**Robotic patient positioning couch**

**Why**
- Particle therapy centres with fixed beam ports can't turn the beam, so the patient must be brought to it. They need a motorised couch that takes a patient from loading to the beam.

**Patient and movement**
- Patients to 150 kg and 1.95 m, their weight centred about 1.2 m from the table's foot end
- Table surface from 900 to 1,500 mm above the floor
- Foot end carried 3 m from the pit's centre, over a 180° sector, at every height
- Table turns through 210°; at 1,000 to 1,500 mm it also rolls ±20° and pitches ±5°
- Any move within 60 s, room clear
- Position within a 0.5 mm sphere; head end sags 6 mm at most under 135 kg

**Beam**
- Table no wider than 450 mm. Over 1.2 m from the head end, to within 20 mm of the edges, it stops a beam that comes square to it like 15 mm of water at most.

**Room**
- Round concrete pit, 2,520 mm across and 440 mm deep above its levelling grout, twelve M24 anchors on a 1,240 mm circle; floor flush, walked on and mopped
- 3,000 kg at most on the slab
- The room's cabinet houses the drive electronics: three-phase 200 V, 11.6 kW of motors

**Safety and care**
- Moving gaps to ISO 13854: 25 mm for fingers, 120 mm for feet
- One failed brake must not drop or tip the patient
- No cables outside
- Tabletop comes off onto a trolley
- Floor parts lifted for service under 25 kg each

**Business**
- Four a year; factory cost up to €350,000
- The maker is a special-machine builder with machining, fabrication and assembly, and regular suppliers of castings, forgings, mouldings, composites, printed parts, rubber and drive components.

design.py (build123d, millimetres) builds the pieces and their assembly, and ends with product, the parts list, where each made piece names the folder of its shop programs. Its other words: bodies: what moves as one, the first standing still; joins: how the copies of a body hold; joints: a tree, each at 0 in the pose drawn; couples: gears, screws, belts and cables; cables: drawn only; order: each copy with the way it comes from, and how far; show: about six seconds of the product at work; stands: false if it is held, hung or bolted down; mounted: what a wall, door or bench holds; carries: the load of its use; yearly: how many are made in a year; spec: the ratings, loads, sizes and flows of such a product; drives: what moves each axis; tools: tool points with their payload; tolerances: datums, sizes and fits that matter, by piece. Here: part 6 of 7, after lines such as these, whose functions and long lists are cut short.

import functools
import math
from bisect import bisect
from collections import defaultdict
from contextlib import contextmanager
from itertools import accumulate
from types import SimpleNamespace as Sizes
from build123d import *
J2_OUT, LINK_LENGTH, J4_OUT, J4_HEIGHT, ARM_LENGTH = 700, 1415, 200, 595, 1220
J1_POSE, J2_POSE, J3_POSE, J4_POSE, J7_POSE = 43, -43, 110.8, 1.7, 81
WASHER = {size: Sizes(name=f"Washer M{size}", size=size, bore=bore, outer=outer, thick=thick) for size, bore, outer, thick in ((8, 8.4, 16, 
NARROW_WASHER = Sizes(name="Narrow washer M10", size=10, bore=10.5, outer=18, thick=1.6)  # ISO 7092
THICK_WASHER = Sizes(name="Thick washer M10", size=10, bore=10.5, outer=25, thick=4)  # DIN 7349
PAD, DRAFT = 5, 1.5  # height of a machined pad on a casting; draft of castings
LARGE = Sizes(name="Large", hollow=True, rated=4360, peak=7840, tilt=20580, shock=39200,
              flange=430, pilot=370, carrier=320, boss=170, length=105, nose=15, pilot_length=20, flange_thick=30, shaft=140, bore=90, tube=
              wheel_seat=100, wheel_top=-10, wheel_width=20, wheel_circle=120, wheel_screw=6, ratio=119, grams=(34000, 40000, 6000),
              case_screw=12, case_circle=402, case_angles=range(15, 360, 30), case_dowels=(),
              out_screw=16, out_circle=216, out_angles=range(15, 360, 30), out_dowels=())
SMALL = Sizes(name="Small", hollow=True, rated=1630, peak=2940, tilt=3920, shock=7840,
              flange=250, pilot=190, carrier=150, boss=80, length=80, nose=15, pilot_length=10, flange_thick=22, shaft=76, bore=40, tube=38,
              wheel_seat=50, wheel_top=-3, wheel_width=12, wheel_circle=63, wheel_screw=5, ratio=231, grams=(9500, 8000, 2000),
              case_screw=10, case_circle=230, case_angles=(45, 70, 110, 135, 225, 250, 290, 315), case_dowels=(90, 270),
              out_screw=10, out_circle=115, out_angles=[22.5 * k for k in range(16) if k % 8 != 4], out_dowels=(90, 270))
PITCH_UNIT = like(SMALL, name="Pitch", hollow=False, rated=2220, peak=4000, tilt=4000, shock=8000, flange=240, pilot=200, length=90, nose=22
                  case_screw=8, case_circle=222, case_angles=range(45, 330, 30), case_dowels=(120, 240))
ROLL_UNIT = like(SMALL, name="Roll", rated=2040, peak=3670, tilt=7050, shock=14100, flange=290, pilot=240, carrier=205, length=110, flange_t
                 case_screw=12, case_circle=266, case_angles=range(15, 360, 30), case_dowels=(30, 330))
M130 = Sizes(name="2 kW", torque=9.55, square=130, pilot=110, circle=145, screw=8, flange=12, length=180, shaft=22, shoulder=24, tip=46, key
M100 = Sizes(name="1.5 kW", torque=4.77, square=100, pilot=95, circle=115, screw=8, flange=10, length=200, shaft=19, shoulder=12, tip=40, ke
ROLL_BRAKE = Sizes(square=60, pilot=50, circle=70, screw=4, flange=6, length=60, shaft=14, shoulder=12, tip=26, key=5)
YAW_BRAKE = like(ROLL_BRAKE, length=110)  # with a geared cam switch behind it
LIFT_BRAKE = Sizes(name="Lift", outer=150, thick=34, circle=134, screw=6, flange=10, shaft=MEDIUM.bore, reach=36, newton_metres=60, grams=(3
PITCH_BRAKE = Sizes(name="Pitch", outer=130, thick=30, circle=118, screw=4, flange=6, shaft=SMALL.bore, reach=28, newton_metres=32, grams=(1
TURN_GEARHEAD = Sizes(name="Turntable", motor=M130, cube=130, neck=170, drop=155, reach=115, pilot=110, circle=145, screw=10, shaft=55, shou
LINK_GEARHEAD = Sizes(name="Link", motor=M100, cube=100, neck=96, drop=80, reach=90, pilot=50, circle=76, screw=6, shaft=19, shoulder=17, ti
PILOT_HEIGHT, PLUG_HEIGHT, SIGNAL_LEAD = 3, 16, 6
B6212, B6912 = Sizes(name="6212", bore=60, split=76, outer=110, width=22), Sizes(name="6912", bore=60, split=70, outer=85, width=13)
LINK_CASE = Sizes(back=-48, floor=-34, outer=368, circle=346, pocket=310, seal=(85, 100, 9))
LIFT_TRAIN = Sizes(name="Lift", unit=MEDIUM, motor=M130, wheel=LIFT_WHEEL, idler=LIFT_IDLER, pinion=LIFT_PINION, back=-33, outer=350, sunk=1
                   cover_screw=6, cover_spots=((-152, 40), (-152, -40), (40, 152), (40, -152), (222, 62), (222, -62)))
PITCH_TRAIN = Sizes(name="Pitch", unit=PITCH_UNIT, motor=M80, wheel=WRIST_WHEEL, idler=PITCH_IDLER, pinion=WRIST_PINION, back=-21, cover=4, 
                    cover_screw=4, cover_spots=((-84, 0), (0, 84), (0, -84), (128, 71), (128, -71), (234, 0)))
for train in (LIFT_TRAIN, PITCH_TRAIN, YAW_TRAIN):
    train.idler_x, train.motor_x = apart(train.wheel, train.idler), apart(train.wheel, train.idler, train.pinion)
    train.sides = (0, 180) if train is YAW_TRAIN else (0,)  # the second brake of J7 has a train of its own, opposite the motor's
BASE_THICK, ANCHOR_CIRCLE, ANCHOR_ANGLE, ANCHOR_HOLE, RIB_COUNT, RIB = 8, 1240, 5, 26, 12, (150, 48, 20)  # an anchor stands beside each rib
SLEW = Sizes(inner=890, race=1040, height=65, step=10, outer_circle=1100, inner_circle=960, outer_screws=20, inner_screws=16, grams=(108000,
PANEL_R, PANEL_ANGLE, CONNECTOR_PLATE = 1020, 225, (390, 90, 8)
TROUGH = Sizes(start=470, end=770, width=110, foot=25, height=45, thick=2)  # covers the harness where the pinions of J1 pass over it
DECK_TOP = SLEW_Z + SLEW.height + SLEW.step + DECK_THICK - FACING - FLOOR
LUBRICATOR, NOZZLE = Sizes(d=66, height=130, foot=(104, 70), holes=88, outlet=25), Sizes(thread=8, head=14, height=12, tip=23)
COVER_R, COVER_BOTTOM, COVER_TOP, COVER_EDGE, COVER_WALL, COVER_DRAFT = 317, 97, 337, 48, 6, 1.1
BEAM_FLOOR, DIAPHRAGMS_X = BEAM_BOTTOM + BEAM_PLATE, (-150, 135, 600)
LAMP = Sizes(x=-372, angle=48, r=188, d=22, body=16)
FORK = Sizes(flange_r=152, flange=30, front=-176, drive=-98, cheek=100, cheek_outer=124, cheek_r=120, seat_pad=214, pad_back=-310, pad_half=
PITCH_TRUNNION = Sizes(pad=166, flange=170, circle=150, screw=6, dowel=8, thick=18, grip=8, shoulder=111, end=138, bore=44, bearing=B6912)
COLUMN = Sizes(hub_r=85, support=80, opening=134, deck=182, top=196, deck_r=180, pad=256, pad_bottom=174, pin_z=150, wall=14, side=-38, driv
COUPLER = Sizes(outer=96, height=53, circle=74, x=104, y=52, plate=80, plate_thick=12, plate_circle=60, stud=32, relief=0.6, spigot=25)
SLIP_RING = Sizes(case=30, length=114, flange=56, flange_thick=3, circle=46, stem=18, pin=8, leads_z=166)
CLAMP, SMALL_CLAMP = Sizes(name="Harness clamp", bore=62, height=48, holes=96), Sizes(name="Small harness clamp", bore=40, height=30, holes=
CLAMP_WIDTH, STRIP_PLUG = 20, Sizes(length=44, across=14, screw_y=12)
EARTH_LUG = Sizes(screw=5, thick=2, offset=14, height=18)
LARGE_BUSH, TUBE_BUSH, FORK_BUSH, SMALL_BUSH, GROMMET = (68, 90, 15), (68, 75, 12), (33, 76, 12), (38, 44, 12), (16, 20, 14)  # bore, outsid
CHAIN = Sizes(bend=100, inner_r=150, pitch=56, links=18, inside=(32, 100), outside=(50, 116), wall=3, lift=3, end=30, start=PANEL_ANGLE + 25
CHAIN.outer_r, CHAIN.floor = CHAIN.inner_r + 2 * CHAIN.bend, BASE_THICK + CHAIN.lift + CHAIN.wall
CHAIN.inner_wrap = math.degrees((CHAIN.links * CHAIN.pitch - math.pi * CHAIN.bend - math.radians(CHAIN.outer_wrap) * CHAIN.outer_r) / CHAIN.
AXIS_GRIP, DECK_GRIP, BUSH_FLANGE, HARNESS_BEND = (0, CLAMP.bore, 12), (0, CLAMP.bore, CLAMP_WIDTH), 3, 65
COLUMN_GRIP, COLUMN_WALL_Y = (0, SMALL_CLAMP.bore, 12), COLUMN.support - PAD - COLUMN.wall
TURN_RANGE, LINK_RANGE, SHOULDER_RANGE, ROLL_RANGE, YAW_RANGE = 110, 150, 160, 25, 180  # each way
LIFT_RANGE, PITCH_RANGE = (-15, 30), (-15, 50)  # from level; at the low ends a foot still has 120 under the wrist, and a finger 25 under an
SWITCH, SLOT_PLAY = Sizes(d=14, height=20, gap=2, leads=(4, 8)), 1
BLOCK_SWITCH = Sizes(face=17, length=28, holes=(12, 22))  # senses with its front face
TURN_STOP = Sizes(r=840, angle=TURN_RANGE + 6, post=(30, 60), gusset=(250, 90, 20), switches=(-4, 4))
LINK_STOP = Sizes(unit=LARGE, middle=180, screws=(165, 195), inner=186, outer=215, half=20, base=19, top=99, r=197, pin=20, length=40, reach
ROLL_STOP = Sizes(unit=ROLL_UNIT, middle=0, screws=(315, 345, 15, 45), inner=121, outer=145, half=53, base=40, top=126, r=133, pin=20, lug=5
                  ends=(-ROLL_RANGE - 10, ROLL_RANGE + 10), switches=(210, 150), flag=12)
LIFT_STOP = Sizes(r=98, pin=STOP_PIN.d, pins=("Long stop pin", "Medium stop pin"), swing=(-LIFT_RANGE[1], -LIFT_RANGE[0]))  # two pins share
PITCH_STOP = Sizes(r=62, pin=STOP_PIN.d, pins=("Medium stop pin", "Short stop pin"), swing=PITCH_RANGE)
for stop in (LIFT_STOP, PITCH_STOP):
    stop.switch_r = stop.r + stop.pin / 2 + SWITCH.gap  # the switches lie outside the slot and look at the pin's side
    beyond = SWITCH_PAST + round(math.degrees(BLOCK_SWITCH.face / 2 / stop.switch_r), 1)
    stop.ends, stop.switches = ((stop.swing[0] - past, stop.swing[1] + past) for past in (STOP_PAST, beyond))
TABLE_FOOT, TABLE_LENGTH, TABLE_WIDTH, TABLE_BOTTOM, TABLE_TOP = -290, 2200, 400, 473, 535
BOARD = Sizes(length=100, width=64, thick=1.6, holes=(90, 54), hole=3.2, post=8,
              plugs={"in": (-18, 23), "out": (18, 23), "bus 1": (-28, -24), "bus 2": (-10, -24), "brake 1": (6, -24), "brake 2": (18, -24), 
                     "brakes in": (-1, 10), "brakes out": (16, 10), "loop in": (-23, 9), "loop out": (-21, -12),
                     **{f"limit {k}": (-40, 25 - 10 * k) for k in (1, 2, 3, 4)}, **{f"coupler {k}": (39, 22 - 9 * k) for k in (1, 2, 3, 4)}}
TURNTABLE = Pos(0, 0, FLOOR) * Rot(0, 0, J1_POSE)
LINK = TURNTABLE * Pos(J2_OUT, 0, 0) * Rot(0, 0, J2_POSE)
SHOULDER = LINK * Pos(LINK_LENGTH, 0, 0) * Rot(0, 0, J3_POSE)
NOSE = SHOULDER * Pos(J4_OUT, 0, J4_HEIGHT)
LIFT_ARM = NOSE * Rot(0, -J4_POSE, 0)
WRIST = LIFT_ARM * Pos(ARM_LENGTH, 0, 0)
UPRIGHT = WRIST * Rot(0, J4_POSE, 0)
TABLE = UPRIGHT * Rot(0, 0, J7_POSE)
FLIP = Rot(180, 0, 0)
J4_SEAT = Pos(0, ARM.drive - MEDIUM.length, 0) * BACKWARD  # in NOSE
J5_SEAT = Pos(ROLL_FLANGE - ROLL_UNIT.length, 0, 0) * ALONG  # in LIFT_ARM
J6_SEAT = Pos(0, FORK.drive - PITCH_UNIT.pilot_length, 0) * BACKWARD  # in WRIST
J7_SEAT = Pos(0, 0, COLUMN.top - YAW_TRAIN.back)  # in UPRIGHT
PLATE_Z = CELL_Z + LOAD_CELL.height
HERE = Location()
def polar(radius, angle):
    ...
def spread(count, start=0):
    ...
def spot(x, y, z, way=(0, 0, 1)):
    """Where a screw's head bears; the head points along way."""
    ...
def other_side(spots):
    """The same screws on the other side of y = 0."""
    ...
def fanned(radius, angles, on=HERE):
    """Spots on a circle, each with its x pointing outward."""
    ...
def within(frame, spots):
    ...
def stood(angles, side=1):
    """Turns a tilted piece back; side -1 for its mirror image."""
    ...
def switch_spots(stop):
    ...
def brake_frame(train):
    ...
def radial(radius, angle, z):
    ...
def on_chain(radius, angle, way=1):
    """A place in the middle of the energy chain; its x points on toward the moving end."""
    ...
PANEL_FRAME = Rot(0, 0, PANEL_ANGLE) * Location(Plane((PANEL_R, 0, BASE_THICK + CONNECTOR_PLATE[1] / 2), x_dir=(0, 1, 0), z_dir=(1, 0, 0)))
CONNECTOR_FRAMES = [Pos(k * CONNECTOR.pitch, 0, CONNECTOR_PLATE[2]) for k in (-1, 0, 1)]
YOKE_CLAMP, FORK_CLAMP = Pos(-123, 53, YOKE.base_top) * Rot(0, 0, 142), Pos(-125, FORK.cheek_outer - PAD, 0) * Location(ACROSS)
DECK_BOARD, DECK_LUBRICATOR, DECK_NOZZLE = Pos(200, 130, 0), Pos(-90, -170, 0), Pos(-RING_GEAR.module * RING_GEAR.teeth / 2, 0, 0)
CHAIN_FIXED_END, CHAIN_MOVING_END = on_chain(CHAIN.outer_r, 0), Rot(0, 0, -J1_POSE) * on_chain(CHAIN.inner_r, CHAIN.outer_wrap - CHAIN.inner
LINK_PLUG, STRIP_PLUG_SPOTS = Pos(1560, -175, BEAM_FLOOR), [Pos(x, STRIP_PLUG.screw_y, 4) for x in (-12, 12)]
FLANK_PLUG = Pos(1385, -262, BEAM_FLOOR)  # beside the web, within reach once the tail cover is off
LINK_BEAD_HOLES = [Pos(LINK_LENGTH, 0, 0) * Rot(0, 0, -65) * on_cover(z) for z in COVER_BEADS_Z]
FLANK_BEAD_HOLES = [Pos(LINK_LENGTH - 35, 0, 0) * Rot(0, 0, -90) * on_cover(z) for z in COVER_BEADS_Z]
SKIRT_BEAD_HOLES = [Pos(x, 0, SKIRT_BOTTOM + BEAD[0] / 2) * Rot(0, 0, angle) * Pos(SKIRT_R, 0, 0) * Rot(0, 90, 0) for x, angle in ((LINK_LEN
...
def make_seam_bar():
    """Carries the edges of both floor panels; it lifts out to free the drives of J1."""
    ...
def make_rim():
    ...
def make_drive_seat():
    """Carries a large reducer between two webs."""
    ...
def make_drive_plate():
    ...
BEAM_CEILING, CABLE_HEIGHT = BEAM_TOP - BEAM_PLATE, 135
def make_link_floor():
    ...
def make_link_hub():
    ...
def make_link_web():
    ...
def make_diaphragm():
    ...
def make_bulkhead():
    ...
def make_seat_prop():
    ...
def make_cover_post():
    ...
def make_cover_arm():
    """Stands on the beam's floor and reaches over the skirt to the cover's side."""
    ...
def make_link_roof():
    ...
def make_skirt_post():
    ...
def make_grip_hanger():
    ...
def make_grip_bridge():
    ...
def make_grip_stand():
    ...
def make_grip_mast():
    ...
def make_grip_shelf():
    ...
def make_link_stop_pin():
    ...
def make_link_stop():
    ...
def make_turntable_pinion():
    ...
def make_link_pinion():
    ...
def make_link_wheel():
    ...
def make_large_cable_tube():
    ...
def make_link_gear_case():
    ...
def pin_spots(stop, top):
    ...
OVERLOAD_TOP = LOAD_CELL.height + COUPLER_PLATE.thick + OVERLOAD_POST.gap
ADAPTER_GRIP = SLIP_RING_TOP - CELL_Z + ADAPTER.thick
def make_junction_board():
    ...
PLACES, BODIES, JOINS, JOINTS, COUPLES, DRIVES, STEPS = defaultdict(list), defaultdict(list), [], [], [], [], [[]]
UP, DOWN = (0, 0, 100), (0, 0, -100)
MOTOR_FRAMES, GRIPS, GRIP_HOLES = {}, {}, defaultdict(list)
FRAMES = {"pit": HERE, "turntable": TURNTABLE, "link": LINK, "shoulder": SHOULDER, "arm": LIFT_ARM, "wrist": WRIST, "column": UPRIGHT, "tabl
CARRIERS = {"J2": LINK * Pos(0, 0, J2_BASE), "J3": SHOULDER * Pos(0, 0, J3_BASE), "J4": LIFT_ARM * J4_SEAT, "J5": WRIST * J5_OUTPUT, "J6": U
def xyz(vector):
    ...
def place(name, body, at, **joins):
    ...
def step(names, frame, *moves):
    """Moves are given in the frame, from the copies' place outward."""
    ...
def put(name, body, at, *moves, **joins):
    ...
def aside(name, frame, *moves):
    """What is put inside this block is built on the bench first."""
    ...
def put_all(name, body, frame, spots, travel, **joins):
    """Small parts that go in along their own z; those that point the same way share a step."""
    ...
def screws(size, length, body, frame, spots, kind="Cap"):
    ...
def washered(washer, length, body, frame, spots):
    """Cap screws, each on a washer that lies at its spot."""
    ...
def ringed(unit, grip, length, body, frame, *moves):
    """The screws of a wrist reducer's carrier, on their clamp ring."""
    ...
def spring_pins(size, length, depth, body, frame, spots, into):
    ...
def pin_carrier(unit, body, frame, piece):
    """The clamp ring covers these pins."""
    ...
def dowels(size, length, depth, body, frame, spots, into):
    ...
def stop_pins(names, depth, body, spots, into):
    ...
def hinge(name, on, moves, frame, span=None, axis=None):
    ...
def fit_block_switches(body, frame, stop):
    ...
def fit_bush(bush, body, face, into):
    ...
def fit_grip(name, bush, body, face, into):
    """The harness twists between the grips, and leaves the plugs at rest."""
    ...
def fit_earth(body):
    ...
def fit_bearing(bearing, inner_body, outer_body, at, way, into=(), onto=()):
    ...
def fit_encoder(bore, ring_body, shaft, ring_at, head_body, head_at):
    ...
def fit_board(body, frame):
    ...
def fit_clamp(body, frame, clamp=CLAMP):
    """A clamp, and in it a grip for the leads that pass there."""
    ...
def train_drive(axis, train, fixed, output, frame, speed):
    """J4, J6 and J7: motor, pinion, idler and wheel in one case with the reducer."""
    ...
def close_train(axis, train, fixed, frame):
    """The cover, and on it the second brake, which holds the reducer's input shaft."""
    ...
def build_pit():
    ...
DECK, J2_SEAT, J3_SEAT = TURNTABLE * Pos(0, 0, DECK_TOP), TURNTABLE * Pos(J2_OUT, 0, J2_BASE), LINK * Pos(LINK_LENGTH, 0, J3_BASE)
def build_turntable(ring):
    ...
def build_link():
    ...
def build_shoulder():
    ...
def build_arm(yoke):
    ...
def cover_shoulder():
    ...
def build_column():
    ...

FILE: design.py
def build_wrist():
    body, frame, axle = "wrist", WRIST * J6_SEAT, UPRIGHT * SUPPORT
    with aside("fork", WRIST, (100, 0, 0)):
        fork = put("Wrist fork", body, WRIST)
        dowels(ROLL_STOP.flag, 60, 14, body, CARRIERS["J5"], [ROLL_FLAG], fork)  # the limit switches sense this pin
        fit_grip("Fork cable grip", FORK_BUSH, body, CARRIERS["J5"] * Pos(0, 0, ROLL_UNIT.length + FORK.flange), fork)
        fit_clamp(body, WRIST * FORK_CLAMP, SMALL_CLAMP)
        fit_earth(body)
        dowels(10, 30, 13, body, WRIST, CHEEK_DOWELS, fork)
        fit_board(body, WRIST * FORK_BOARD)
    pin_carrier(ROLL_UNIT, body, CARRIERS["J5"], fork)
    ringed(ROLL_UNIT, FORK.flange, 50, body, CARRIERS["J5"], (0, 0, 30), (0, 3, 0), (0, 0, 650))
    hinge("J5", "arm", body, LIFT_ARM * J5_SEAT * Pos(0, 0, ROLL_UNIT.length), (-ROLL_RANGE, ROLL_RANGE))
    with aside("column and J6 drive", WRIST, (0, -300, 0)):
        with aside("column", HERE):
            housing = build_column()
        with aside("J6 drive", WRIST, (0, -150, 0)):
            train_drive("J6", PITCH_TRAIN, body, "column", frame, 4)
        pin_carrier(PITCH_UNIT, "column", CARRIERS["J6"], housing)
        ringed(PITCH_UNIT, COLUMN.drive_wall, 40, "column", CARRIERS["J6"])
        with aside("pitch trunnion", axle):
            journal = put("Pitch trunnion", "column", axle)
            stop_pins(PITCH_STOP.pins, PITCH_TRUNNION.thick, "column", within(axle, pin_spots(PITCH_STOP, COLUMN.support + PITCH_TRUNNION.thick)), journal)
            fit_bush(SMALL_BUSH, "column", axle * Pos(0, 0, COLUMN.support - 3) * FLIP, journal)
        screws(6, 20, "column", UPRIGHT, PITCH_TRUNNION_SPOTS)
        spring_pins(PITCH_TRUNNION.dowel, 30, 14, "column", UPRIGHT, PITCH_TRUNNION_DOWELS, [housing, journal])
    washered(NARROW_WASHER, 40, body, WRIST, CHEEK_SPOTS)
    close_train("J6", PITCH_TRAIN, body, frame)
    fit_bearing(B6912, "column", body, WRIST * SUPPORT * Pos(0, 0, PITCH_TRUNNION.shoulder), 1, onto=journal)
    fit_encoder(B6912.bore, "column", journal, axle * Pos(0, 0, FORK.cheek_outer + 1), body, WRIST * PITCH_READER)
    fit_block_switches(body, WRIST, PITCH_STOP)
    hinge("J6", body, "column", WRIST * SUPPORT, [end - J4_POSE for end in PITCH_RANGE])
    for side, name in ((1, "left"), (-1, "right")):
        mirror_spots = list if side > 0 else other_side
        if side > 0:
            with aside("sleeve with lamp", WRIST, (0, 200, 0)):
                put("Forearm sleeve left", body, WRIST)
                put("Warning lamp", body, WRIST * LAMP_SPOT, (0, 0, 30))
                put(f"Panel nut M{LAMP.body}", body, WRIST * LAMP_SPOT * Pos(0, 0, -9), (0, 0, -20))
        else:
            put("Forearm sleeve right", body, WRIST, (0, -200, 0))
        put(f"Wrist shell {name}", body, WRIST, (0, 200 * side, 0))
        screws(4, 12, body, WRIST, mirror_spots(SLEEVE_SPOTS + SHELL_SPOTS))


def build_table():
    body, frame = "table", CARRIERS["J7"]
    adapter = put("Cell adapter", body, frame)
    pin_carrier(SMALL, body, frame, adapter)
    ringed(SMALL, ADAPTER_GRIP, 35, body, frame)
    step([place("Slip ring case", body, TABLE), place("Slip ring rotor", "column", UPRIGHT)], TABLE, (0, 0, 200))
    screws(3, 10, body, TABLE, SLIP_RING_SPOTS)
    put("Load cell", body, TABLE)
    screws(8, 55, body, TABLE, CELL_SPOTS)
    put_all("Overload post", body, TABLE, OVERLOAD_SPOTS, 100)
    put("Coupler plate", body, TABLE)
    washered(WASHER[8], 25, body, TABLE, CELL_HUB_SPOTS)
    washered(THICK_WASHER, 90, body, TABLE, [s * Pos(0, 0, OVERLOAD_TOP) for s in OVERLOAD_SPOTS])
    put_all("Table coupler", body, TABLE, COUPLER_FRAMES, 30)
    screws(8, 55, body, TABLE, [at * s for at in COUPLER_FRAMES for s in COUPLER_SPOTS])
    fit_board(body, TABLE * COUPLER_BOARD)
    fit_earth(body)
    with aside("collar with sockets", TABLE):
        step([place("Collar front", body, TABLE * stood(COLLAR_LIE))], TABLE)
        put("Socket panel", body, TABLE * WINDOW, (0, 0, 30))
        put(f"Panel nut M{SOCKET_STEM.d}", body, TABLE * WINDOW * SOCKET_STEM.at * Pos(0, 0, -3), (0, 0, -20))
    step([place("Collar rear", body, TABLE * stood(COLLAR_LIE))], TABLE)
    screws(4, 12, body, TABLE, COLLAR_SPOTS)
    with aside("tabletop", TABLE):  # bonded with epoxy
        shell = put("Table shell", body, TABLE)
        lower = put("Lower carbon sheet", body, TABLE, glue=shell)
        inside = [put(name, body, TABLE, glue=[shell, lower]) for name in ("Root plate", "Root core", "Table core")]
        upper = put("Upper carbon sheet", body, TABLE, glue=[shell, *inside])
        put("Table skin", body, TABLE * Pos(0, 0, SKIN_Z), glue=upper)
        for name in ("Head guard", "Foot guard"):
            put(name, body, TABLE * Pos(0, 0, TABLE_TOP), glue=shell)
        put("Table disc", body, TABLE, DOWN)
        washered(WASHER[12], 50, body, TABLE, TABLE_DISC_SPOTS)
        for name, at in zip(("Pull stud", "Holding stud", "Diamond stud", "Holding stud"), COUPLER_FRAMES):
            put(name, body, TABLE * at, (0, 0, -30))
        screws(6, 16, body, TABLE, [at * s for at in COUPLER_FRAMES for s in STUD_SPOTS])
    hinge("J7", "column", body, UPRIGHT * J7_SEAT * Pos(0, 0, SMALL.length), (-YAW_RANGE - J7_POSE, YAW_RANGE - J7_POSE))


build_turntable(build_pit())
build_link()
build_arm(build_shoulder())
cover_shoulder()
build_wrist()
build_table()


# ================================================================ harness
CABLES = []
POWER, SIGNAL, SUPPLY, GROUND, SAFETY, BRAKES, GREASE = "#e07818 rubber", "#2f8a4a rubber", "black rubber", "#b8c020 rubber", "#e0b818 rubber", "#70767a rubber", "#d8d8d0 plastic"
TRUNK_LEAD, LOOP_LEAD, BRAKE_LEADS, SENSOR_LEAD, STRIP_LEAD, EARTH_LEAD, GREASE_LINE, LANE_PITCH = 8, 5, (9, 7), 4, 3, 4, 6, 11.5
LANES = [(0, 0), *(polar(LANE_PITCH, a) for a in spread(6)), *(polar(LANE_PITCH * (2 if k % 2 else math.sqrt(3)), 30 * k + 30) for k in range(12))]
LANES[3], shared = (tuple(Vector(LANES[3]) + Vector(polar(shift, 30)))[:2] for shift in (-3, 2.8))  # the earth wire and the limit loop share a lane
LANES.append(shared)
LOOP_LANE, BRAKE_LANE = len(LANES) - 1, 15
YOKE_LANES = [*(polar(5.5, a) for a in spread(3, 60)), *(polar(14.5, a) for a in spread(9))]
CHAIN_ROWS, ROW_PITCH = ((15, 14), (5, 16), (13, 17), (12, 6), (0, 7), (3, 18), (4, 2), (LOOP_LANE, 1), (11, 8), (10, 9)), 9  # from the top; a thick and a thin lead in each
CHAIN_LANES = {number: ((side - 0.5) * ROW_PITCH, (k - (len(CHAIN_ROWS) - 1) / 2) * ROW_PITCH) for k, row in enumerate(CHAIN_ROWS) for side, number in enumerate(row)}
ROBOT_CABLE = "PUR robot cable for torsion of +-360 degrees a metre and for energy chains from 7.5 diameters of radius"
BOARDS = {"turntable": DECK * DECK_BOARD, "shoulder": SHOULDER * YOKE_BOARD, "wrist": WRIST * FORK_BOARD, "table": TABLE * COUPLER_BOARD}


def via(body, *points):
    frame = Rot(0, 0, PANEL_ANGLE) if body == "pit" else FRAMES[body]
    return [(body, (frame * Pos(*p)).position) for p in points]


def headings(points):
    chords = [(b - a).normalized() for a, b in zip(points, points[1:])]
    return [chords[0], *((a + b).normalized() for a, b in zip(chords, chords[1:])), chords[-1]]


def elbow(body, face, *angles):
    """Points on the fixed bend behind a grip's flange."""
    return [(body, (face * Pos(HARNESS_BEND, 0, BUSH_FLANGE) * Rot(0, angle, 0) * Pos(-HARNESS_BEND, 0, 0)).position) for angle in angles]


def grip_end(body, face, grip=AXIS_GRIP):
    return [(body, (face * Pos(0, 0, -grip[2])).position)]


def chain_course():
    """Along the trough's wall, round the rolling bend and back along the drum."""
    bend, moving_end = on_chain(CHAIN.outer_r - CHAIN.bend, CHAIN.outer_wrap), Rot(0, 0, J1_POSE) * CHAIN_MOVING_END
    turn = [bend * Pos(*polar(CHAIN.bend, angle), 0) for angle in (-45, 0, 45)]
    fixed = [CHAIN_FIXED_END * Pos(-CHAIN.end, 0, 0), *(on_chain(CHAIN.outer_r, CHAIN.outer_wrap * k / 3) for k in range(4)), *turn[:2]]
    moving = [turn[2], *(on_chain(CHAIN.inner_r, CHAIN.outer_wrap - CHAIN.inner_wrap * k / 4) for k in range(5)), moving_end * Pos(CHAIN.end, 0, 0)]
    return [("pit", at.position) for at in fixed] + [("turntable", at.position) for at in moving]


# The middle of the bundle, from the connectors to the table. At J1 the leads only bend, in the energy chain. At J2 and J3 they twist between two grips
# that face each other along the axis. There they lie untied, in silicone grease, with 5 of slack, and are laid straight with the joint at the middle of
# its range. At J6 they are laid in the same way, and twist between the fork's clamp and the grip in the column. At J7 they end on a slip ring.
LOWER_RUNS = {
    "pit": via("pit", (860, 0, BASE_THICK + CLAMP.height), (TROUGH.end + 5, 0, 29.5), (640, 0, 29.5), (TROUGH.start - 10, 0, 29.5)),
    "entry": via("pit", (402, 16, 45), (360, 54, 62)),
    "chain": chain_course(),
    "rise": via("turntable", (-81, 155, -331)),
    "J1": grip_end("turntable", DECK * J1_GRIP, DECK_GRIP) + elbow("turntable", DECK * J1_GRIP, 0),
    "arch": via("turntable", (-68, 165, -200), (-35, 135, -125), (30, 75, -80), (110, 5, -75), (180, -50, -110)),
    "deck": via("turntable", (240, -72, -192), (330, -80, DECK_TOP + CLAMP.height)),
    "dive": via("turntable", (450, -92, -220), (560, -124, -208), (635, -130, -205), (681, -130, -224), (J2_OUT, -2 * HARNESS_BEND, DECK_TOP)) + elbow("turntable", DECK * J2_LOWER_GRIP, 180, 135, 90, 45, 0),
    "J2": grip_end("turntable", DECK * J2_LOWER_GRIP) + via("turntable", (J2_OUT, 0, -143)) + via("link", (0, -6, 40)) + grip_end("link", LINK * J2_UPPER_GRIP),
    "link": elbow("link", LINK * J2_UPPER_GRIP, 0, 45, 90) + via("link", (130, -42, 286), (250, -45, 286), (390, -30, 222), (530, -5, 145), (610, 0, CABLE_HEIGHT), (850, -40, 120),
                                                                 (1050, -80, BEAM_FLOOR + CLAMP.height)),
    "stand": via("link", (1170, -72, 80), (1245, -28, 71), (1305, -3, 68)) + elbow("link", LINK * J3_LOWER_GRIP, 90, 45, 0),
    "J3": grip_end("link", LINK * J3_LOWER_GRIP) + via("link", (LINK_LENGTH, 0, 187)) + via("shoulder", (-5, 4, 380), (-27, 16, 540)) + grip_end("shoulder", SHOULDER * J3_UPPER_GRIP),
    "mast": elbow("shoulder", SHOULDER * J3_UPPER_GRIP, 0, 45, 90, 135, 175),
}
UPPER_RUNS = {
    "J4": via("shoulder", (-8, -50, 468), (50, -18, 512)) + via("arm", (-70, 10, -28), (40, 10, 0), (200, 5, 0), (311, 0, 0), (338, 0, 0)),
    "J5": via("arm", (440, 0, 0), (560, 0, 0)) + via("wrist", (-487, 0, 0), (-462, 0, 0)),
    "fork": via("wrist", (-400, 8, 0), (-335, 40, 0), (-298, 90, 0), (-275, 132, 0), (-225, 149, 0)),
    "J6": via("wrist", (-125, FORK.cheek_outer - PAD + SMALL_CLAMP.height, 0), (-75, 155, 0), (-23, 158, 0), (-1, 130, 0)) + via("column", (0, 94, -3), (0, 48, 16), (0, J6_GRIP.position.Y, 62))
          + grip_end("column", UPRIGHT * J6_GRIP, COLUMN_GRIP) + elbow("column", UPRIGHT * J6_GRIP, 0),
}
TWISTS = {"entry": 50, "J2": J2_POSE, "J3": J3_POSE, "J6": sum(PITCH_RANGE) / 2 - J4_POSE}  # the bundle is stood on edge for the chain; the joints stand so far from their middles


def sections(runs):
    """Two directions across the bundle at each point; they are carried along, and turn evenly over a run that is twisted."""
    ways, across, found = iter(headings([p for run in runs.values() for _, p in run])), Vector(0, 0, 1), {}
    for name, run in runs.items():
        found[name], steps = [], [0, *((b - a).length for (_, a), (_, b) in zip(run, run[1:]))]
        for (body, point), length, way in zip(run, steps, ways):
            if name == "chain":  # level, and on edge
                way, across = Vector(way.X, way.Y, 0).normalized(), Vector(way.Y, -way.X, 0)
            elif name == "J1":  # upright through the deck
                way = Vector(0, 0, 1)
            across = (across - way * across.dot(way)).normalized().rotate(Axis((0, 0, 0), way), TWISTS[name] * length / sum(steps) if name in TWISTS else 0)
            flat = 0.6 if name == "pit" and point.Z < 50 else 1  # spread out under the seat ring
            found[name].append((body, point, across * flat, way.cross(across) / flat))
    return found


SECTIONS = sections(LOWER_RUNS) | sections(UPPER_RUNS)


def lane(number, first, last):
    names = list(SECTIONS)
    offsets = {name: (CHAIN_LANES if name == "chain" else LANES)[number] for name in names[names.index(first):names.index(last) + 1]}
    return [(body, point + up * u + side * v) for name, (u, v) in offsets.items() for body, point, up, side in SECTIONS[name]]


def cable(d, finish, start, points, end):
    """From one plug to another, each as (body, its frame with z pointing out)."""
    stops = [(start[0], start[1].position), *points, (end[0], end[1].position)]
    ways = [Axis(start[1]).direction, *headings([p for _, p in stops])[1:-1], -Axis(end[1]).direction]
    for name, ((_, outer, length), face) in GRIPS.items():
        local = [(face.inverse() * Pos(point)).position for _, point in stops]
        if held := [k for k, p in enumerate(local) if -length - 6 < p.Z < 9 and math.hypot(p.X, p.Y) < outer / 2]:
            GRIP_HOLES[name].append((Pos(round(local[held[0]].X, 1), round(local[held[0]].Y, 1), 0), d))
            for k in held:
                ways[k] = Axis(face).direction * math.copysign(1, ways[k].dot(Axis(face).direction))
    grade = {"bought": ROBOT_CABLE} if start[0] != end[0] else {}
    CABLES.append({"d": d, "finish": finish, **grade, "through": [[body, xyz(point), xyz(way)] for (body, point), way in zip(stops, ways)]})


def pin(connector, number):
    return "pit", PANEL_FRAME * CONNECTOR_FRAMES[connector] * Pos(14 * (number % 5) - 28, 14 * (number // 5) - 7, -12) * FLIP


def port(body, name):
    return body, BOARDS[body] * Pos(*BOARD.plugs[name], BOARD.post + BOARD.thick + 7)


def outlet(body, frame, radius, angle, z):
    return body, frame * radial(radius, angle, z)


def motor_leads(axis, last_run, lanes, power_way, signal_way, clamp_lanes=()):
    motor, body, frame = MOTOR_FRAMES[axis]
    number = list(MOTOR_FRAMES).index(axis)
    if clamp_lanes:  # on into the arm
        power, signal = (lane(k, "pit", "mast") + down_to_yoke_clamp(held) + lane(k, "J4", last_run) for k, held in zip(lanes, clamp_lanes))
    else:
        power, signal = (lane(k, "pit", last_run) for k in lanes)
    cable(motor.lead, POWER, pin(number // 4, number % 4), power + power_way, (body, frame * power_plug(motor)))
    cable(SIGNAL_LEAD, SIGNAL, pin(2, number), signal + signal_way, (body, frame * encoder_plug(motor)))


def switch_pair(body, frame, stop, way, end, bow=35):
    """Two limit switches in series on one port; their leads leave outward, clear of the stop."""
    (start, finish), (low, high), spots = stop.switches, SWITCH.leads, within(frame, switch_spots(stop))
    back, clear = (BLOCK_SWITCH.length, 16) if hasattr(stop, "switch_r") else (SWITCH.d / 2, low)
    shares = (0.5,) if abs(finish - start) < 30 else (0.15, 0.5, 0.85)
    arc = fanned(stop.r + bow, [start + (finish - start) * share for share in shares], frame * stop.face * Pos(0, 0, clear))
    first, second = (outlet(body, at, back, 0, low) for at in spots)
    cable(SENSOR_LEAD, SUPPLY, first, [(body, at.position) for at in arc], second)
    cable(SENSOR_LEAD, SUPPLY, outlet(body, spots[1], back, 0, high), way, end)


def strip_pair(body, holes, between, way, end):
    """Two safety strips in series on one port; their leads come in through the wall."""
    (first, _), (second, onward) = ([(body, at * Pos(0, side * STRIP_LEAD / 2, 0) * FLIP) for side in (-1, 1)] for at in holes)
    inside = [(body, (at * Pos(0, 0, 5)).position) for _, at in (first, second, onward)]
    cable(STRIP_LEAD, SUPPLY, first, [inside[0], *between, inside[1]], second)
    cable(STRIP_LEAD, SUPPLY, onward, [inside[2], *way], end)


def read_head(body, frame):
    return body, frame * spot(14, 0, 4, (1, 0, 0))


def wire_motors():
    for axis, lanes, side in (("J1", (18, 8), -1), ("J1 second", (9, 10), 1)):
        motor_leads(axis, "J1", lanes, via("turntable", (-88, 155 + 8 * side, -205), (-160, 75 + 50 * side, -175), (-260, 25 + 80 * side, -212), (-365, 105 * side, -248), (-438, 110 * side, -230)),
                    via("turntable", (-72, 152 + 8 * side, -200), (-140, 65 + 50 * side, -160), (-245, 20 + 80 * side, -190), (-315, 100 * side, -215), (-366, 110 * side, -205)))
    motor_leads("J2", "deck", (16, 17), via("turntable", (440, -55, -215), (500, -15, -218)), via("turntable", (395, -40, -215), (424, 10, -218)))
    motor_leads("J3", "link", (13, 14), via("link", (1155, -55, 110), (1215, -15, 114)), via("link", (1110, -40, 110), (1139, 10, 114)))
    motor_leads("J4", "mast", (11, 12), via("shoulder", (-190, 62, 630), (-222, -5, 598), (-206, -80, 595)), via("shoulder", (-172, 55, 635), (-178, -2, 598)))
    motor_leads("J5", "J4", (6, 7), via("arm", (395, 35, -18), (445, 85, -55), (488, 88, -80)), via("arm", (372, 25, -18), (402, 76, -58), (426, 76, -83)), (2, 11))
    motor_leads("J6", "J5", (4, 5), via("wrist", (-390, -10, -5), (-320, -18, 0)), via("wrist", (-390, 10, 22), (-310, 42, 20)), (0, 5))
    motor_leads("J7", "J6", (1, 2), via("column", (13, 50, 130), (69, 81, 133), (85, 84, 142), (118, 83, 172), (120, 83, 215), (141, 88, 262), (155, 76, 290)),
                via("column", (19, 33, 133), (61, 81, 144), (80, 84, 151), (112, 77, 175), (114, 77, 215), (130, 82, 290), (152, 72, 342)), (3, 4))


def in_yoke_clamp(number):
    """From the arm's side, round the harness that rises along J3 and through the clamp."""
    u, v = YOKE_LANES[number]
    return [("shoulder", (SHOULDER * YOKE_CLAMP * Pos(along, u + aside_by, SMALL_CLAMP.height + v + rise)).position) for along, aside_by, rise in ((-100, 26, 26), (-45, 3, 8), (-22, 0, 4), (0, 0, 0), (25, 0, 0))]


def down_to_yoke_clamp(number):
    """From the mast down into the back of the clamp, which holds the loop of J4."""
    u, v = YOKE_LANES[number]
    bend = SHOULDER * YOKE_CLAMP * Pos(25, u, SMALL_CLAMP.height + HARNESS_BEND)
    return [("shoulder", (bend * Rot(0, angle, 0) * Pos(HARNESS_BEND - v, 0, 0)).position) for angle in (0, 45)] + in_yoke_clamp(number)[::-1]


def to_yoke_board(name, number=None):
    """Through the clamp on the yoke, in a lane or above it, and round the back of the cheek."""
    (x, y), (u, v) = BOARD.plugs[name], (0, 38) if number is None else YOKE_LANES[number]
    held = [] if number is None else in_yoke_clamp(number)
    return held + via("shoulder", (-170 - u, 120, 424 + v), (-150 - u, 190 + u, 428 + v), (x - 66, 212, 425 - y))


def from_arm_to_board(number, name, clamp_lane):
    return lane(number, "J4", "J4")[::-1] + to_yoke_board(name, clamp_lane)


def down_to_yoke_board(name):
    """From the mast, past the back of the cheek."""
    x, y = BOARD.plugs[name]
    return via("shoulder", (x - 150, 125, 610 - y), (x - 120, 195, 520 - y), (x - 66, 216, 445 - y))


def to_fork_board(number, name):
    """Through J5, out of the fork's window and back to the board."""
    x, y = BOARD.plugs[name]
    return lane(number, "J5", "J5") + lane(number, "fork", "fork")[:3] + via("wrist", (-300, 135, 10 - y / 2), (-345, 160, 6 - y / 2), (x - 382, 165, -y))


def slip_ring_ends(side):
    """A lead ends on the rotor, and starts again on top of the case."""
    return outlet("column", UPRIGHT, SLIP_RING.stem / 2, 90 - 90 * side, SLIP_RING.leads_z), ("table", TABLE * Pos(0, -6 * side, SLIP_RING_TOP + SLIP_RING.flange_thick))

def wire_trunk():
    cable(TRUNK_LEAD, SUPPLY, pin(2, 8), lane(0, "pit", "J1") + lane(9, "arch", "deck") + via("turntable", (385, -50, -212), (375, 20, -185), (250, 110, -170), (188, 150, -190)), port("turntable", "in"))
    cable(TRUNK_LEAD, SUPPLY, port("turntable", "out"), via("turntable", (218, 140, -200), (205, 60, -180), (215, -30, -185), (265, -72, -212)) + lane(0, "deck", "mast")[1:]
          + down_to_yoke_board("in"), port("shoulder", "in"))
    cable(TRUNK_LEAD, SUPPLY, port("shoulder", "out"), from_arm_to_board(0, "out", 1)[::-1] + to_fork_board(0, "in"), port("wrist", "in"))
    rotor, case = slip_ring_ends(1)
    cable(TRUNK_LEAD, SUPPLY, port("wrist", "out"), via("wrist", (-355, 162, -24), (-260, 156, -12)) + lane(0, "J6", "J6") + via("column", (28, 15, 130), (28, 5, 151)), rotor)
    cable(TRUNK_LEAD, SUPPLY, case, via("table", (0, -6, 380), (-4, -22, 416), (-15, -58, 430)), port("table", "in"))


def wire_loop():
    """Both channels of the limit loop, in a screened lead of their own."""
    cable(LOOP_LEAD, SAFETY, pin(2, 9), lane(LOOP_LANE, "pit", "J1") + lane(10, "arch", "deck") + via("turntable", (392, -62, -200), (372, 12, -172), (250, 98, -158), (182, 136, -190)), port("turntable", "loop in"))
    cable(LOOP_LEAD, SAFETY, port("turntable", "loop out"), via("turntable", (181, 108, -200), (190, 50, -170), (205, -38, -176), (262, -80, -203)) + lane(LOOP_LANE, "deck", "mast")[1:]
          + down_to_yoke_board("loop in"), port("shoulder", "loop in"))
    cable(LOOP_LEAD, SAFETY, port("shoulder", "loop out"), from_arm_to_board(LOOP_LANE, "loop out", 7)[::-1] + to_fork_board(LOOP_LANE, "loop in"), port("wrist", "loop in"))


def wire_brakes():
    """A pair of 0.75 mm2 for each second brake: four pairs to the shoulder, and two of them on to the wrist."""
    cable(BRAKE_LEADS[0], BRAKES, pin(1, 5), lane(BRAKE_LANE, "pit", "mast") + down_to_yoke_board("brakes in"), port("shoulder", "brakes in"))
    cable(BRAKE_LEADS[1], BRAKES, port("shoulder", "brakes out"), from_arm_to_board(BRAKE_LANE, "brakes out", 6)[::-1] + to_fork_board(6, "brakes in"), port("wrist", "brakes in"))


def from_column(finish, start, way, number, name):
    """Into the column's window, down through its grip, out through the trunnion and to the wrist's board."""
    (u, v), (x, y) = LANES[number], BOARD.plugs[name]
    way = via("column", *way, (-85, 84, 140 + v / 2), (-60 + u / 2, 77, 122 + v / 2), (-12 + u / 2, 43, 142 + v / 2))
    cable(SENSOR_LEAD, finish, start, way + lane(number, "J6", "J6")[::-1] + via("wrist", (-250, 156 + u / 2, v), (x - 365, 164, -y)), port("wrist", name))


def through_deck(angle):
    """Down through the column's grommet, off its middle toward that angle."""
    x, y, _ = (COLUMN_CABLE_HOLES[1] * Pos(*polar(4, angle), 0)).position
    return [(x, y, COLUMN.top + 19), (x, y + 2, COLUMN.deck - 12)]


def wire_sensors():
    x, y, _ = DECK_CABLE_HOLE.position
    switch_pair("turntable", DECK, TURN_STOP, via("turntable", (875, -68, -306), (x - 2, y + 20, -317), (x, y, -295), (x, y, -268), (865, -150, -248), (700, -192, -255), (400, -150, -250), (150, -20, -230), (120, 110, -215), (150, 140, -215)),
                port("turntable", "limit 1"))
    switch_pair("turntable", J2_SEAT, LINK_STOP, via("turntable", (470, -45, -17), (455, -95, -22), (445, -160, -35), (443, -184, -80), (430, -160, -160), (380, -100, -180), (200, 20, -190), (160, 115, -205)), port("turntable", "limit 2"))
    switch_pair("link", J3_SEAT, LINK_STOP, via("link", (1185, -45, 316), (1170, -95, 306), (1160, -160, 292), (1158, -184, 252), (1145, -160, 180), (1100, -120, 130)) + lane(8, "dive", "link")[::-1]
                + via("turntable", (350, -50, -195), (230, 40, -195), (170, 105, -205)), port("turntable", "limit 3"))
    switch_pair("shoulder", NOSE, LIFT_STOP, via("shoulder", (352, 190, 525), (325, 200, 475), (250, 208, 440), (100, 210, 420), (-20, 222, 410), (-70, 210, 410)), port("shoulder", "limit 1"), 62)
    _, y, z = (J5_SEAT * ROLL_CABLE_HOLE).position
    switch_pair("arm", LIFT_ARM * J5_SEAT, ROLL_STOP, via("arm", (666, 82, 130), (680, 104, 104), (674, y, z + 10), (655, y, z), (575, y, z), (490, 100, 45), (400, 40, 10))
                + from_arm_to_board(10, "limit 2", 8), port("shoulder", "limit 2"), 22)
    switch_pair("wrist", WRIST, PITCH_STOP, via("wrist", (56, 132, -106), (10, 136, -106), (-50, 146, -92), (-150, 148, -58), (-330, 152, -40), (-425, 158, -22)), port("wrist", "limit 1"), 58)
    cable(SENSOR_LEAD, SIGNAL, read_head("turntable", J2_SEAT * LINK_READER), via("turntable", (690, -110, -146), (630, -140, -165), (440, -140, -175), (380, -92, -170), (215, 25, -180), (174, 98, -200)),
          port("turntable", "bus 1"))
    cable(SENSOR_LEAD, SIGNAL, read_head("link", J3_SEAT * LINK_READER), via("link", (1405, -110, 186), (1340, -140, 162), (1150, -135, 140), (1100, -105, 118)) + lane(10, "dive", "link")[::-1]
          + via("turntable", (350, -38, -188), (240, 42, -186), (192, 98, -202)), port("turntable", "bus 2"))
    from_column(SIGNAL, read_head("column", UPRIGHT * YAW_READER), [(-12, 146, 287), (-75, 135, 268), (-113, 92, 245), *through_deck(90)], 6, "bus 2")
    cable(SENSOR_LEAD, SIGNAL, read_head("shoulder", NOSE * LIFT_READER), via("shoulder", (100, 186, 585), (10, 200, 520), (-55, 208, 465)), port("shoulder", "bus 1"))
    cable(SENSOR_LEAD, SIGNAL, read_head("arm", LIFT_ARM * J5_SEAT * ROLL_READER), via("arm", (562, -78, 0), (510, -80, 0), (400, -35, 0)) + from_arm_to_board(8, "bus 2", 10), port("shoulder", "bus 2"))
    cable(SENSOR_LEAD, SIGNAL, read_head("wrist", WRIST * PITCH_READER), via("wrist", (-18, 134, 84), (-80, 140, 72), (-250, 146, 45), (-380, 160, 34), (-418, 158, 26)), port("wrist", "bus 1"))
    cable(SENSOR_LEAD, SIGNAL, ("table", TABLE * Pos(0, -21.5, PLATE_Z + 3)), via("table", (-4, -30, 405), (-18, -80, 424), (-27, -125, 424)), port("table", "bus 1"))
    cable(SENSOR_LEAD, SIGNAL, ("table", TABLE * WINDOW * SOCKET_STEM.at * Pos(0, 0, -SOCKET_STEM.length) * FLIP), via("table", (-14, 130, 406), (-18, 70, 414), (-16, 0, 424), (14, -60, 420), (-6, -122, 426)), port("table", "bus 2"))


def wire_strips():
    rise, flank_rise = ([("link", (LINK * low * Pos(-12, 0, -COVER_WALL - 7)).position), ("link", (LINK * high * Pos(26, 0, -COVER_WALL - 14)).position)]
                        for low, high in (LINK_BEAD_HOLES, FLANK_BEAD_HOLES))
    inward, outward = (outlet("link", LINK * LINK_PLUG, STRIP_PLUG.length / 2, angle, STRIP_PLUG.across / 2 + 2) for angle in (180, 0))  # the tail cover is unplugged here
    strip_pair("link", within(LINK, LINK_BEAD_HOLES), rise, via("link", (1550, -262, 230), (1588, -225, 195), (1606, -192, 120), (1606, -177, 65)), outward)
    cable(STRIP_LEAD, SUPPLY, inward, via("link", (1480, -170, 55), (1300, -150, 90), (1130, -115, 104))
          + lane(18, "dive", "link")[::-1] + via("turntable", (350, -45, -205), (230, 35, -203), (172, 98, -208)), port("turntable", "limit 4"))
    # The strips of the flanks and of the skirt are in series with the tail's; the long cover is unplugged at the second plug.
    plug, half, high = LINK * FLANK_PLUG, STRIP_PLUG.length / 2, STRIP_PLUG.across / 2 + 2
    strip_pair("link", within(LINK, FLANK_BEAD_HOLES), flank_rise, via("link", (1384, -275, 226), (1352, -256, 140), (1339, -261, 65)), outlet("link", plug, half, 180, high))
    strip_pair("link", within(LINK, SKIRT_BEAD_HOLES), via("link", (1415, -277, 16)), via("link", (1434, -281, 31), (1430, -272, 54)), outlet("link", plug * Pos(0, -4, 0), half, 0, high))
    cable(STRIP_LEAD, SUPPLY, outlet("link", plug * Pos(0, 4, 0), half, 0, high), via("link", (1425, -254, 51), (1441, -240, 57), (1446, -214, 58), (1480, -190, 56)),
          outlet("link", LINK * LINK_PLUG * Pos(0, -5, 0), half, 180, high))
    from_column(SUPPLY, ("column", UPRIGHT * NECK_PAD_HOLE * FLIP), [(-116, 60, 149), (-108, 80, 146)], LOOP_LANE, "limit 3")
    round_the_tail = [(60, -288, 446), (-50, -255, 450), (-135, -190, 446), (-190, -60, 455), (-188, 50, 458)]
    for side, name, way in ((1, "limit 3", via("shoulder", (150, 288, 448), (20, 255, 432), (-62, 220, 430))), (-1, "limit 4", via("shoulder", (150, -292, 450), *round_the_tail) + to_yoke_board("limit 4"))):
        holes = within(NOSE, SHOULDER_BEAD_HOLES if side > 0 else other_side(SHOULDER_BEAD_HOLES))
        strip_pair("shoulder", holes, via("shoulder", (177, 298 * side, 716), (180, 304 * side, 595), (184, 298 * side, 474)), way, port("shoulder", name))


def yaw_brake_lead(number, height, angle, name):
    start = outlet("column", UPRIGHT * J7_SEAT * YAW_BRAKE_FRAME, YAW_BRAKE.square / 2, 0, -height)
    from_column(SUPPLY, start, [(-152, 62, J7_SEAT.position.Z + SMALL.pilot_length + height - 6), (-128, 78, 250), *through_deck(angle)], number, name)


def wire_loads():
    lift, pitch = NOSE * J4_SEAT * brake_frame(LIFT_TRAIN), WRIST * J6_SEAT * brake_frame(PITCH_TRAIN)
    cable(SENSOR_LEAD, SUPPLY, outlet("shoulder", lift, brake_body(LIFT_BRAKE) / 2, 0, 24),
          via("shoulder", (60, -276, 570), (-50, -255, 475), (-130, -190, 455), (-180, -60, 462), (-168, 115, 470), (-150, 190, 470), (-60, 212, 455)), port("shoulder", "brake 1"))
    cable(SENSOR_LEAD, SUPPLY, ("arm", LIFT_ARM * J5_SEAT * ROLL_BRAKE_FRAME * Pos(0, 15, -ROLL_BRAKE.length) * FLIP), via("arm", (455, 0, 70), (390, 0, 32))
          + from_arm_to_board(9, "brake 2", 9), port("shoulder", "brake 2"))
    cable(SENSOR_LEAD, SUPPLY, outlet("wrist", pitch, brake_body(PITCH_BRAKE) / 2, 0, 17),
          via("wrist", (-150, -150, 10), (-300, -145, 40), (-350, -90, 110), (-375, 0, 140), (-385, 100, 115), (-392, 155, 50)), port("wrist", "brake 1"))
    yaw_brake_lead(4, 55, 210, "brake 2")
    yaw_brake_lead(5, 95, 330, "limit 2")
    cable(SENSOR_LEAD, SUPPLY, ("wrist", WRIST * LAMP_SPOT * Pos(0, 0, -22) * FLIP), via("wrist", (-370, 108, 98), (-368, 135, 66), (-369, 156, 40)), port("wrist", "lamp"))
    ways = ((-30, [(-35, -88, 422), (15, -104, 428)]), (-20, [(-36, 15, 412), (-30, -60, 410), (12, -112, 424)]),
            (-80, [(100, -124, 420), (62, -120, 428)]), (200, [(36, 15, 412), (36, -55, 420), (52, -112, 430)]))
    for k, (at, (angle, way)) in enumerate(zip(COUPLER_FRAMES, ways), 1):
        cable(SENSOR_LEAD, SUPPLY, outlet("table", TABLE * at, COUPLER.outer / 2, angle, 32), via("table", *way), port("table", f"coupler {k}"))


def wire_earth():
    """A 4 mm2 earth wire from lug to lug bridges every bearing; at J7 it has two rings of the slip ring."""
    lug = {body: (body, FRAMES[body] * at * Pos(EARTH_LUG.offset, 0, EARTH_LUG.height)) for body, at in EARTH.items()}
    cable(EARTH_LEAD, GROUND, pin(1, 7), via("pit", (970, 10, 55), (950, 70, 62)), lug["pit"])
    ways = [via("pit", (935, 70, 66), (900, 20, 62)) + lane(3, "pit", "J1") + via("turntable", (-50, 150, -190), (40, 80, -140), (135, 15, -150), (168, -10, -200)),
            via("turntable", (195, -25, -205), (260, -65, -205)) + lane(3, "deck", "link")[1:-1] + via("link", (940, -5, 105)),
            via("link", (985, -15, 96), (1005, -65, 92)) + lane(3, "link", "link")[-1:] + lane(3, "stand", "mast") + via("shoulder", (-158, 50, 570), (-148, -8, 470)),
            via("shoulder", (-130, -25, 445), (-70, -50, 462)) + lane(3, "J4", "J4") + via("arm", (400, -40, -20), (500, -90, -52)),
            via("arm", (515, -92, -40), (480, -60, -18), (495, -18, -4)) + lane(3, "J5", "fork")[1:] + via("wrist", (-130, 160, -35), (-62, 163, -58)),
            via("wrist", (-55, 164, -52), (-72, 164, -25), (-55, 160, 2)) + lane(3, "J6", "J6")[2:]
            + via("column", (-20, 17, 116), (-41, 18, 104), (-21, 24, 48), (-9, 34, 11))]
    ends = list(lug.values())
    for start, way, end in zip(ends, ways, ends[1:]):
        cable(EARTH_LEAD, GROUND, start, way, end)
    rotor, case = slip_ring_ends(-1)
    cable(EARTH_LEAD, GROUND, lug["column"], via("column", (-20, 38, 9), (-34, 34, 27), (-50, 11, 103), (-31, 3, 154)), rotor)
    cable(EARTH_LEAD, GROUND, case, via("table", (0, 6, 380), (0, 16, 416), (0, 52, 428)), lug["table"])


def wire_links():
    """On the wrist's board, wire links close both channels over the free port, and lead them into their end resistors."""
    for body, at in (port("wrist", "limit 4"), port("wrist", "loop out")):
        for pins in ((-3.75, -1.25), (1.25, 3.75)):
            cable(1.5, SAFETY, (body, at * Pos(pins[0], 0, 0)), [(body, (at * Pos(sum(pins) / 2, 0, 12)).position)], (body, at * Pos(pins[1], 0, 0)))


def lay_grease_lines():
    """One to the race of the slewing bearing, and one to the ring gear between the two pinions."""
    race, gear = (outlet("turntable", DECK * DECK_LUBRICATOR, LUBRICATOR.d / 2, angle, LUBRICATOR.outlet) for angle in (70, 125))
    inlet = ("turntable", TURNTABLE * radial(SLEW.inner / 2, 270, DECK_TOP - 40) * FLIP)
    cable(GREASE_LINE, GREASE, race, via("turntable", (-66, -100, -240), (-48, -70, -268), (-38, -100, -297), (-30, -170, -297), (-3, -385, -299)), inlet)
    cable(GREASE_LINE, GREASE, gear, via("turntable", (-150, -80, -258), (-260, -10, -260), (-480, 0, -250), (-560, 0, -215), (-592, 0, -228)), ("turntable", DECK * DECK_NOZZLE * Pos(0, 0, NOZZLE.height)))


wire_motors()
wire_trunk()
wire_loop()
wire_brakes()
wire_sensors()
wire_strips()
wire_loads()
wire_earth()
wire_links()
lay_grease_lines()


# ================================================================ the product
def copies(name, piece):
    return [at * piece for at in PLACES[name]]


if __name__ == "__main__":
    assembly = Compound(children=[
        *copies("Base plate", make_base_plate()),  # Base plate
        *copies("Pit rib", make_pit_rib()),  # Pit rib
        *copies("Seat ring", make_seat_ring()),  # Seat ring
        *copies("Stop gusset", make_stop_gusset()),  # Stop gusset
        *copies("Connector plate", make_connector_plate()),  # Connector plate
        *copies("Pit wall", make_pit_wall()),  # Pit wall
        *copies("Curb", make_curb()),  # Curb
        *copies("Harness connector", make_connector()),  # Harness connector
        *copies("Signal connector", make_connector()),  # Signal connector
        *copies("Harness clamp", make_harness_clamp(CLAMP)),  # Harness clamp
        *copies("Small harness clamp", make_harness_clamp(SMALL_CLAMP)),  # Small harness clamp
        *copies("Pit clamp insert", make_cable_grip("Pit clamp insert")),  # Pit clamp insert
        *copies("Turntable clamp insert", make_cable_grip("Turntable clamp insert")),  # Turntable clamp insert
        *copies("Link clamp insert", make_cable_grip("Link clamp insert")),  # Link clamp insert
        *copies("Shoulder clamp insert", make_cable_grip("Shoulder clamp insert")),  # Shoulder clamp insert
        *copies("Wrist clamp insert", make_cable_grip("Wrist clamp insert")),  # Wrist clamp insert
        *copies("Harness trough", make_harness_trough()),  # Harness trough
        *copies("Energy chain trough", make_chain_trough()),  # Energy chain trough
        *copies("Energy chain drum", make_chain_drum()),  # Energy chain drum
        *copies("Grip hanger", make_grip_hanger()),  # Grip hanger
        *copies("Grip bridge", make_grip_bridge()),  # Grip bridge
        *copies("Grip stand", make_grip_stand()),  # Grip stand
        *copies("Grip mast", make_grip_mast()),  # Grip mast
        *copies("Grip shelf", make_grip_shelf()),  # Grip shelf
        *copies("J1 cable grip", make_cable_grip("J1 cable grip")),  # J1 cable grip
        *copies("J2 lower cable grip", make_cable_grip("J2 lower cable grip")),  # J2 lower cable grip
        *copies("J2 upper cable grip", make_cable_grip("J2 upper cable grip")),  # J2 upper cable grip
        *copies("J3 lower cable grip", make_cable_grip("J3 lower cable grip")),  # J3 lower cable grip
        *copies("Earth lug", make_earth_lug()),  # Earth lug
        *copies("Slewing outer ring", make_slewing_outer_ring()),  # Slewing outer ring
        *copies("Slewing inner ring", make_slewing_inner_ring()),  # Slewing inner ring
        *copies("Deck", make_deck()),  # Deck
        *copies("Turntable web", make_turntable_web()),  # Turntable web
        *copies("Cross web", make_cross_web()),  # Cross web
        *copies("Drive seat", make_drive_seat()),  # Drive seat
        *copies("Outrigger", make_outrigger()),  # Outrigger
        *copies("Diagonal", make_diagonal()),  # Diagonal
        *copies("Rim", make_rim()),  # Rim
        *copies("Stop post", make_stop_post()),  # Stop post
        *copies("Lubricator", make_lubricator()),  # Lubricator
        *copies("Grease nozzle", make_grease_nozzle()),  # Grease nozzle
        *copies("Limit switch", make_limit_switch()),  # Limit switch
        *copies("Block limit switch", make_block_switch()),  # Block limit switch
        *copies("Cable bush 20", make_bush(*GROMMET)),  # Cable bush 20
        *copies("Drive plate", make_drive_plate()),  # Drive plate
        *copies("Turntable gearhead case", make_gearhead_case(TURN_GEARHEAD)),  # Turntable gearhead case
        *copies("Turntable gearhead output", make_gearhead_output(TURN_GEARHEAD)),  # Turntable gearhead output
        *copies("Turntable gearhead input", make_gearhead_input(TURN_GEARHEAD)),  # Turntable gearhead input
        *copies("Turntable pinion", make_turntable_pinion()),  # Turntable pinion
        *copies("End washer M12", make_end_washer(12)),  # End washer M12
        *copies("Motor 130 stator", make_stator(M130)),  # Motor 130 stator
        *copies("Motor 130 rotor", make_rotor(M130)),  # Motor 130 rotor
        *copies("Motor 130 brake", make_motor_brake(M130)),  # Motor 130 brake
        *copies("Motor 130 encoder", make_motor_encoder(M130)),  # Motor 130 encoder
        *copies("Large reducer case", make_reducer_case(LARGE)),  # Large reducer case
        *copies("Large reducer carrier", make_reducer_carrier(LARGE)),  # Large reducer carrier
        *copies("Large reducer input", make_reducer_input(LARGE)),  # Large reducer input
        *copies("Large cable tube", make_large_cable_tube()),  # Large cable tube
        *copies("Cable bush 44", make_bush(*SMALL_BUSH)),  # Cable bush 44
        *copies("Cable bush 75", make_bush(*TUBE_BUSH)),  # Cable bush 75
        *copies("Link wheel", make_link_wheel()),  # Link wheel
        *copies("Link gear case", make_link_gear_case()),  # Link gear case
        *copies("Shaft seal 85", make_seal(*LINK_CASE.seal)),  # Shaft seal 85
        *copies("Link gearhead case", make_gearhead_case(LINK_GEARHEAD)),  # Link gearhead case
        *copies("Link gearhead output", make_gearhead_output(LINK_GEARHEAD)),  # Link gearhead output
        *copies("Link gearhead input", make_gearhead_input(LINK_GEARHEAD)),  # Link gearhead input
        *copies("Link pinion", make_link_pinion()),  # Link pinion
        *copies("End washer M6", make_end_washer(6)),  # End washer M6
        *copies("Link stop", make_link_stop()),  # Link stop
        *copies("Motor 100 stator", make_stator(M100)),  # Motor 100 stator
        *copies("Motor 100 rotor", make_rotor(M100)),  # Motor 100 rotor
        *copies("Motor 100 brake", make_motor_brake(M100)),  # Motor 100 brake
        *copies("Motor 100 encoder", make_motor_encoder(M100)),  # Motor 100 encoder
        *copies("Board post", make_board_post()),  # Board post
        *copies("Junction board", make_junction_board()),  # Junction board
        *copies("Seam bar", make_seam_bar()),  # Seam bar
        *copies("Floor panel left", make_floor_panel_left()),  # Floor panel left
        *copies("Floor panel right", make_floor_panel_right()),  # Floor panel right
        *copies("Middle hatch", make_middle_hatch()),  # Middle hatch
        *copies("End hatch left", make_end_hatch_left()),  # End hatch left
        *copies("End hatch right", make_end_hatch_right()),  # End hatch right
        *copies("Floor covering", make_floor_covering()),  # Floor covering
        *copies("Long seam seal", make_long_seam_seal()),  # Long seam seal
        *copies("Short seam seal", make_short_seam_seal()),  # Short seam seal
        *copies("Upstand", make_upstand()),  # Upstand
        *copies("Wiper", make_wiper()),  # Wiper
        *copies("Floor ring", make_floor_ring()),  # Floor ring
        *copies("Link floor", make_link_floor()),  # Link floor
        *copies("Link hub", make_link_hub()),  # Link hub
        *copies("Link web", make_link_web()),  # Link web
        *copies("Diaphragm", make_diaphragm()),  # Diaphragm
        *copies("Bulkhead", make_bulkhead()),  # Bulkhead
        *copies("Seat prop", make_seat_prop()),  # Seat prop
        *copies("Link roof", make_link_roof()),  # Link roof
        *copies("Cover post", make_cover_post()),  # Cover post
        *copies("Skirt post", make_skirt_post()),  # Skirt post
        *copies("Cover arm", make_cover_arm()),  # Cover arm
        *copies("Link stop pin", make_link_stop_pin()),  # Link stop pin
        *copies("Cable bush 90", make_bush(*LARGE_BUSH)),  # Cable bush 90
        *copies("Yoke cable grip", make_cable_grip("Yoke cable grip")),  # Yoke cable grip
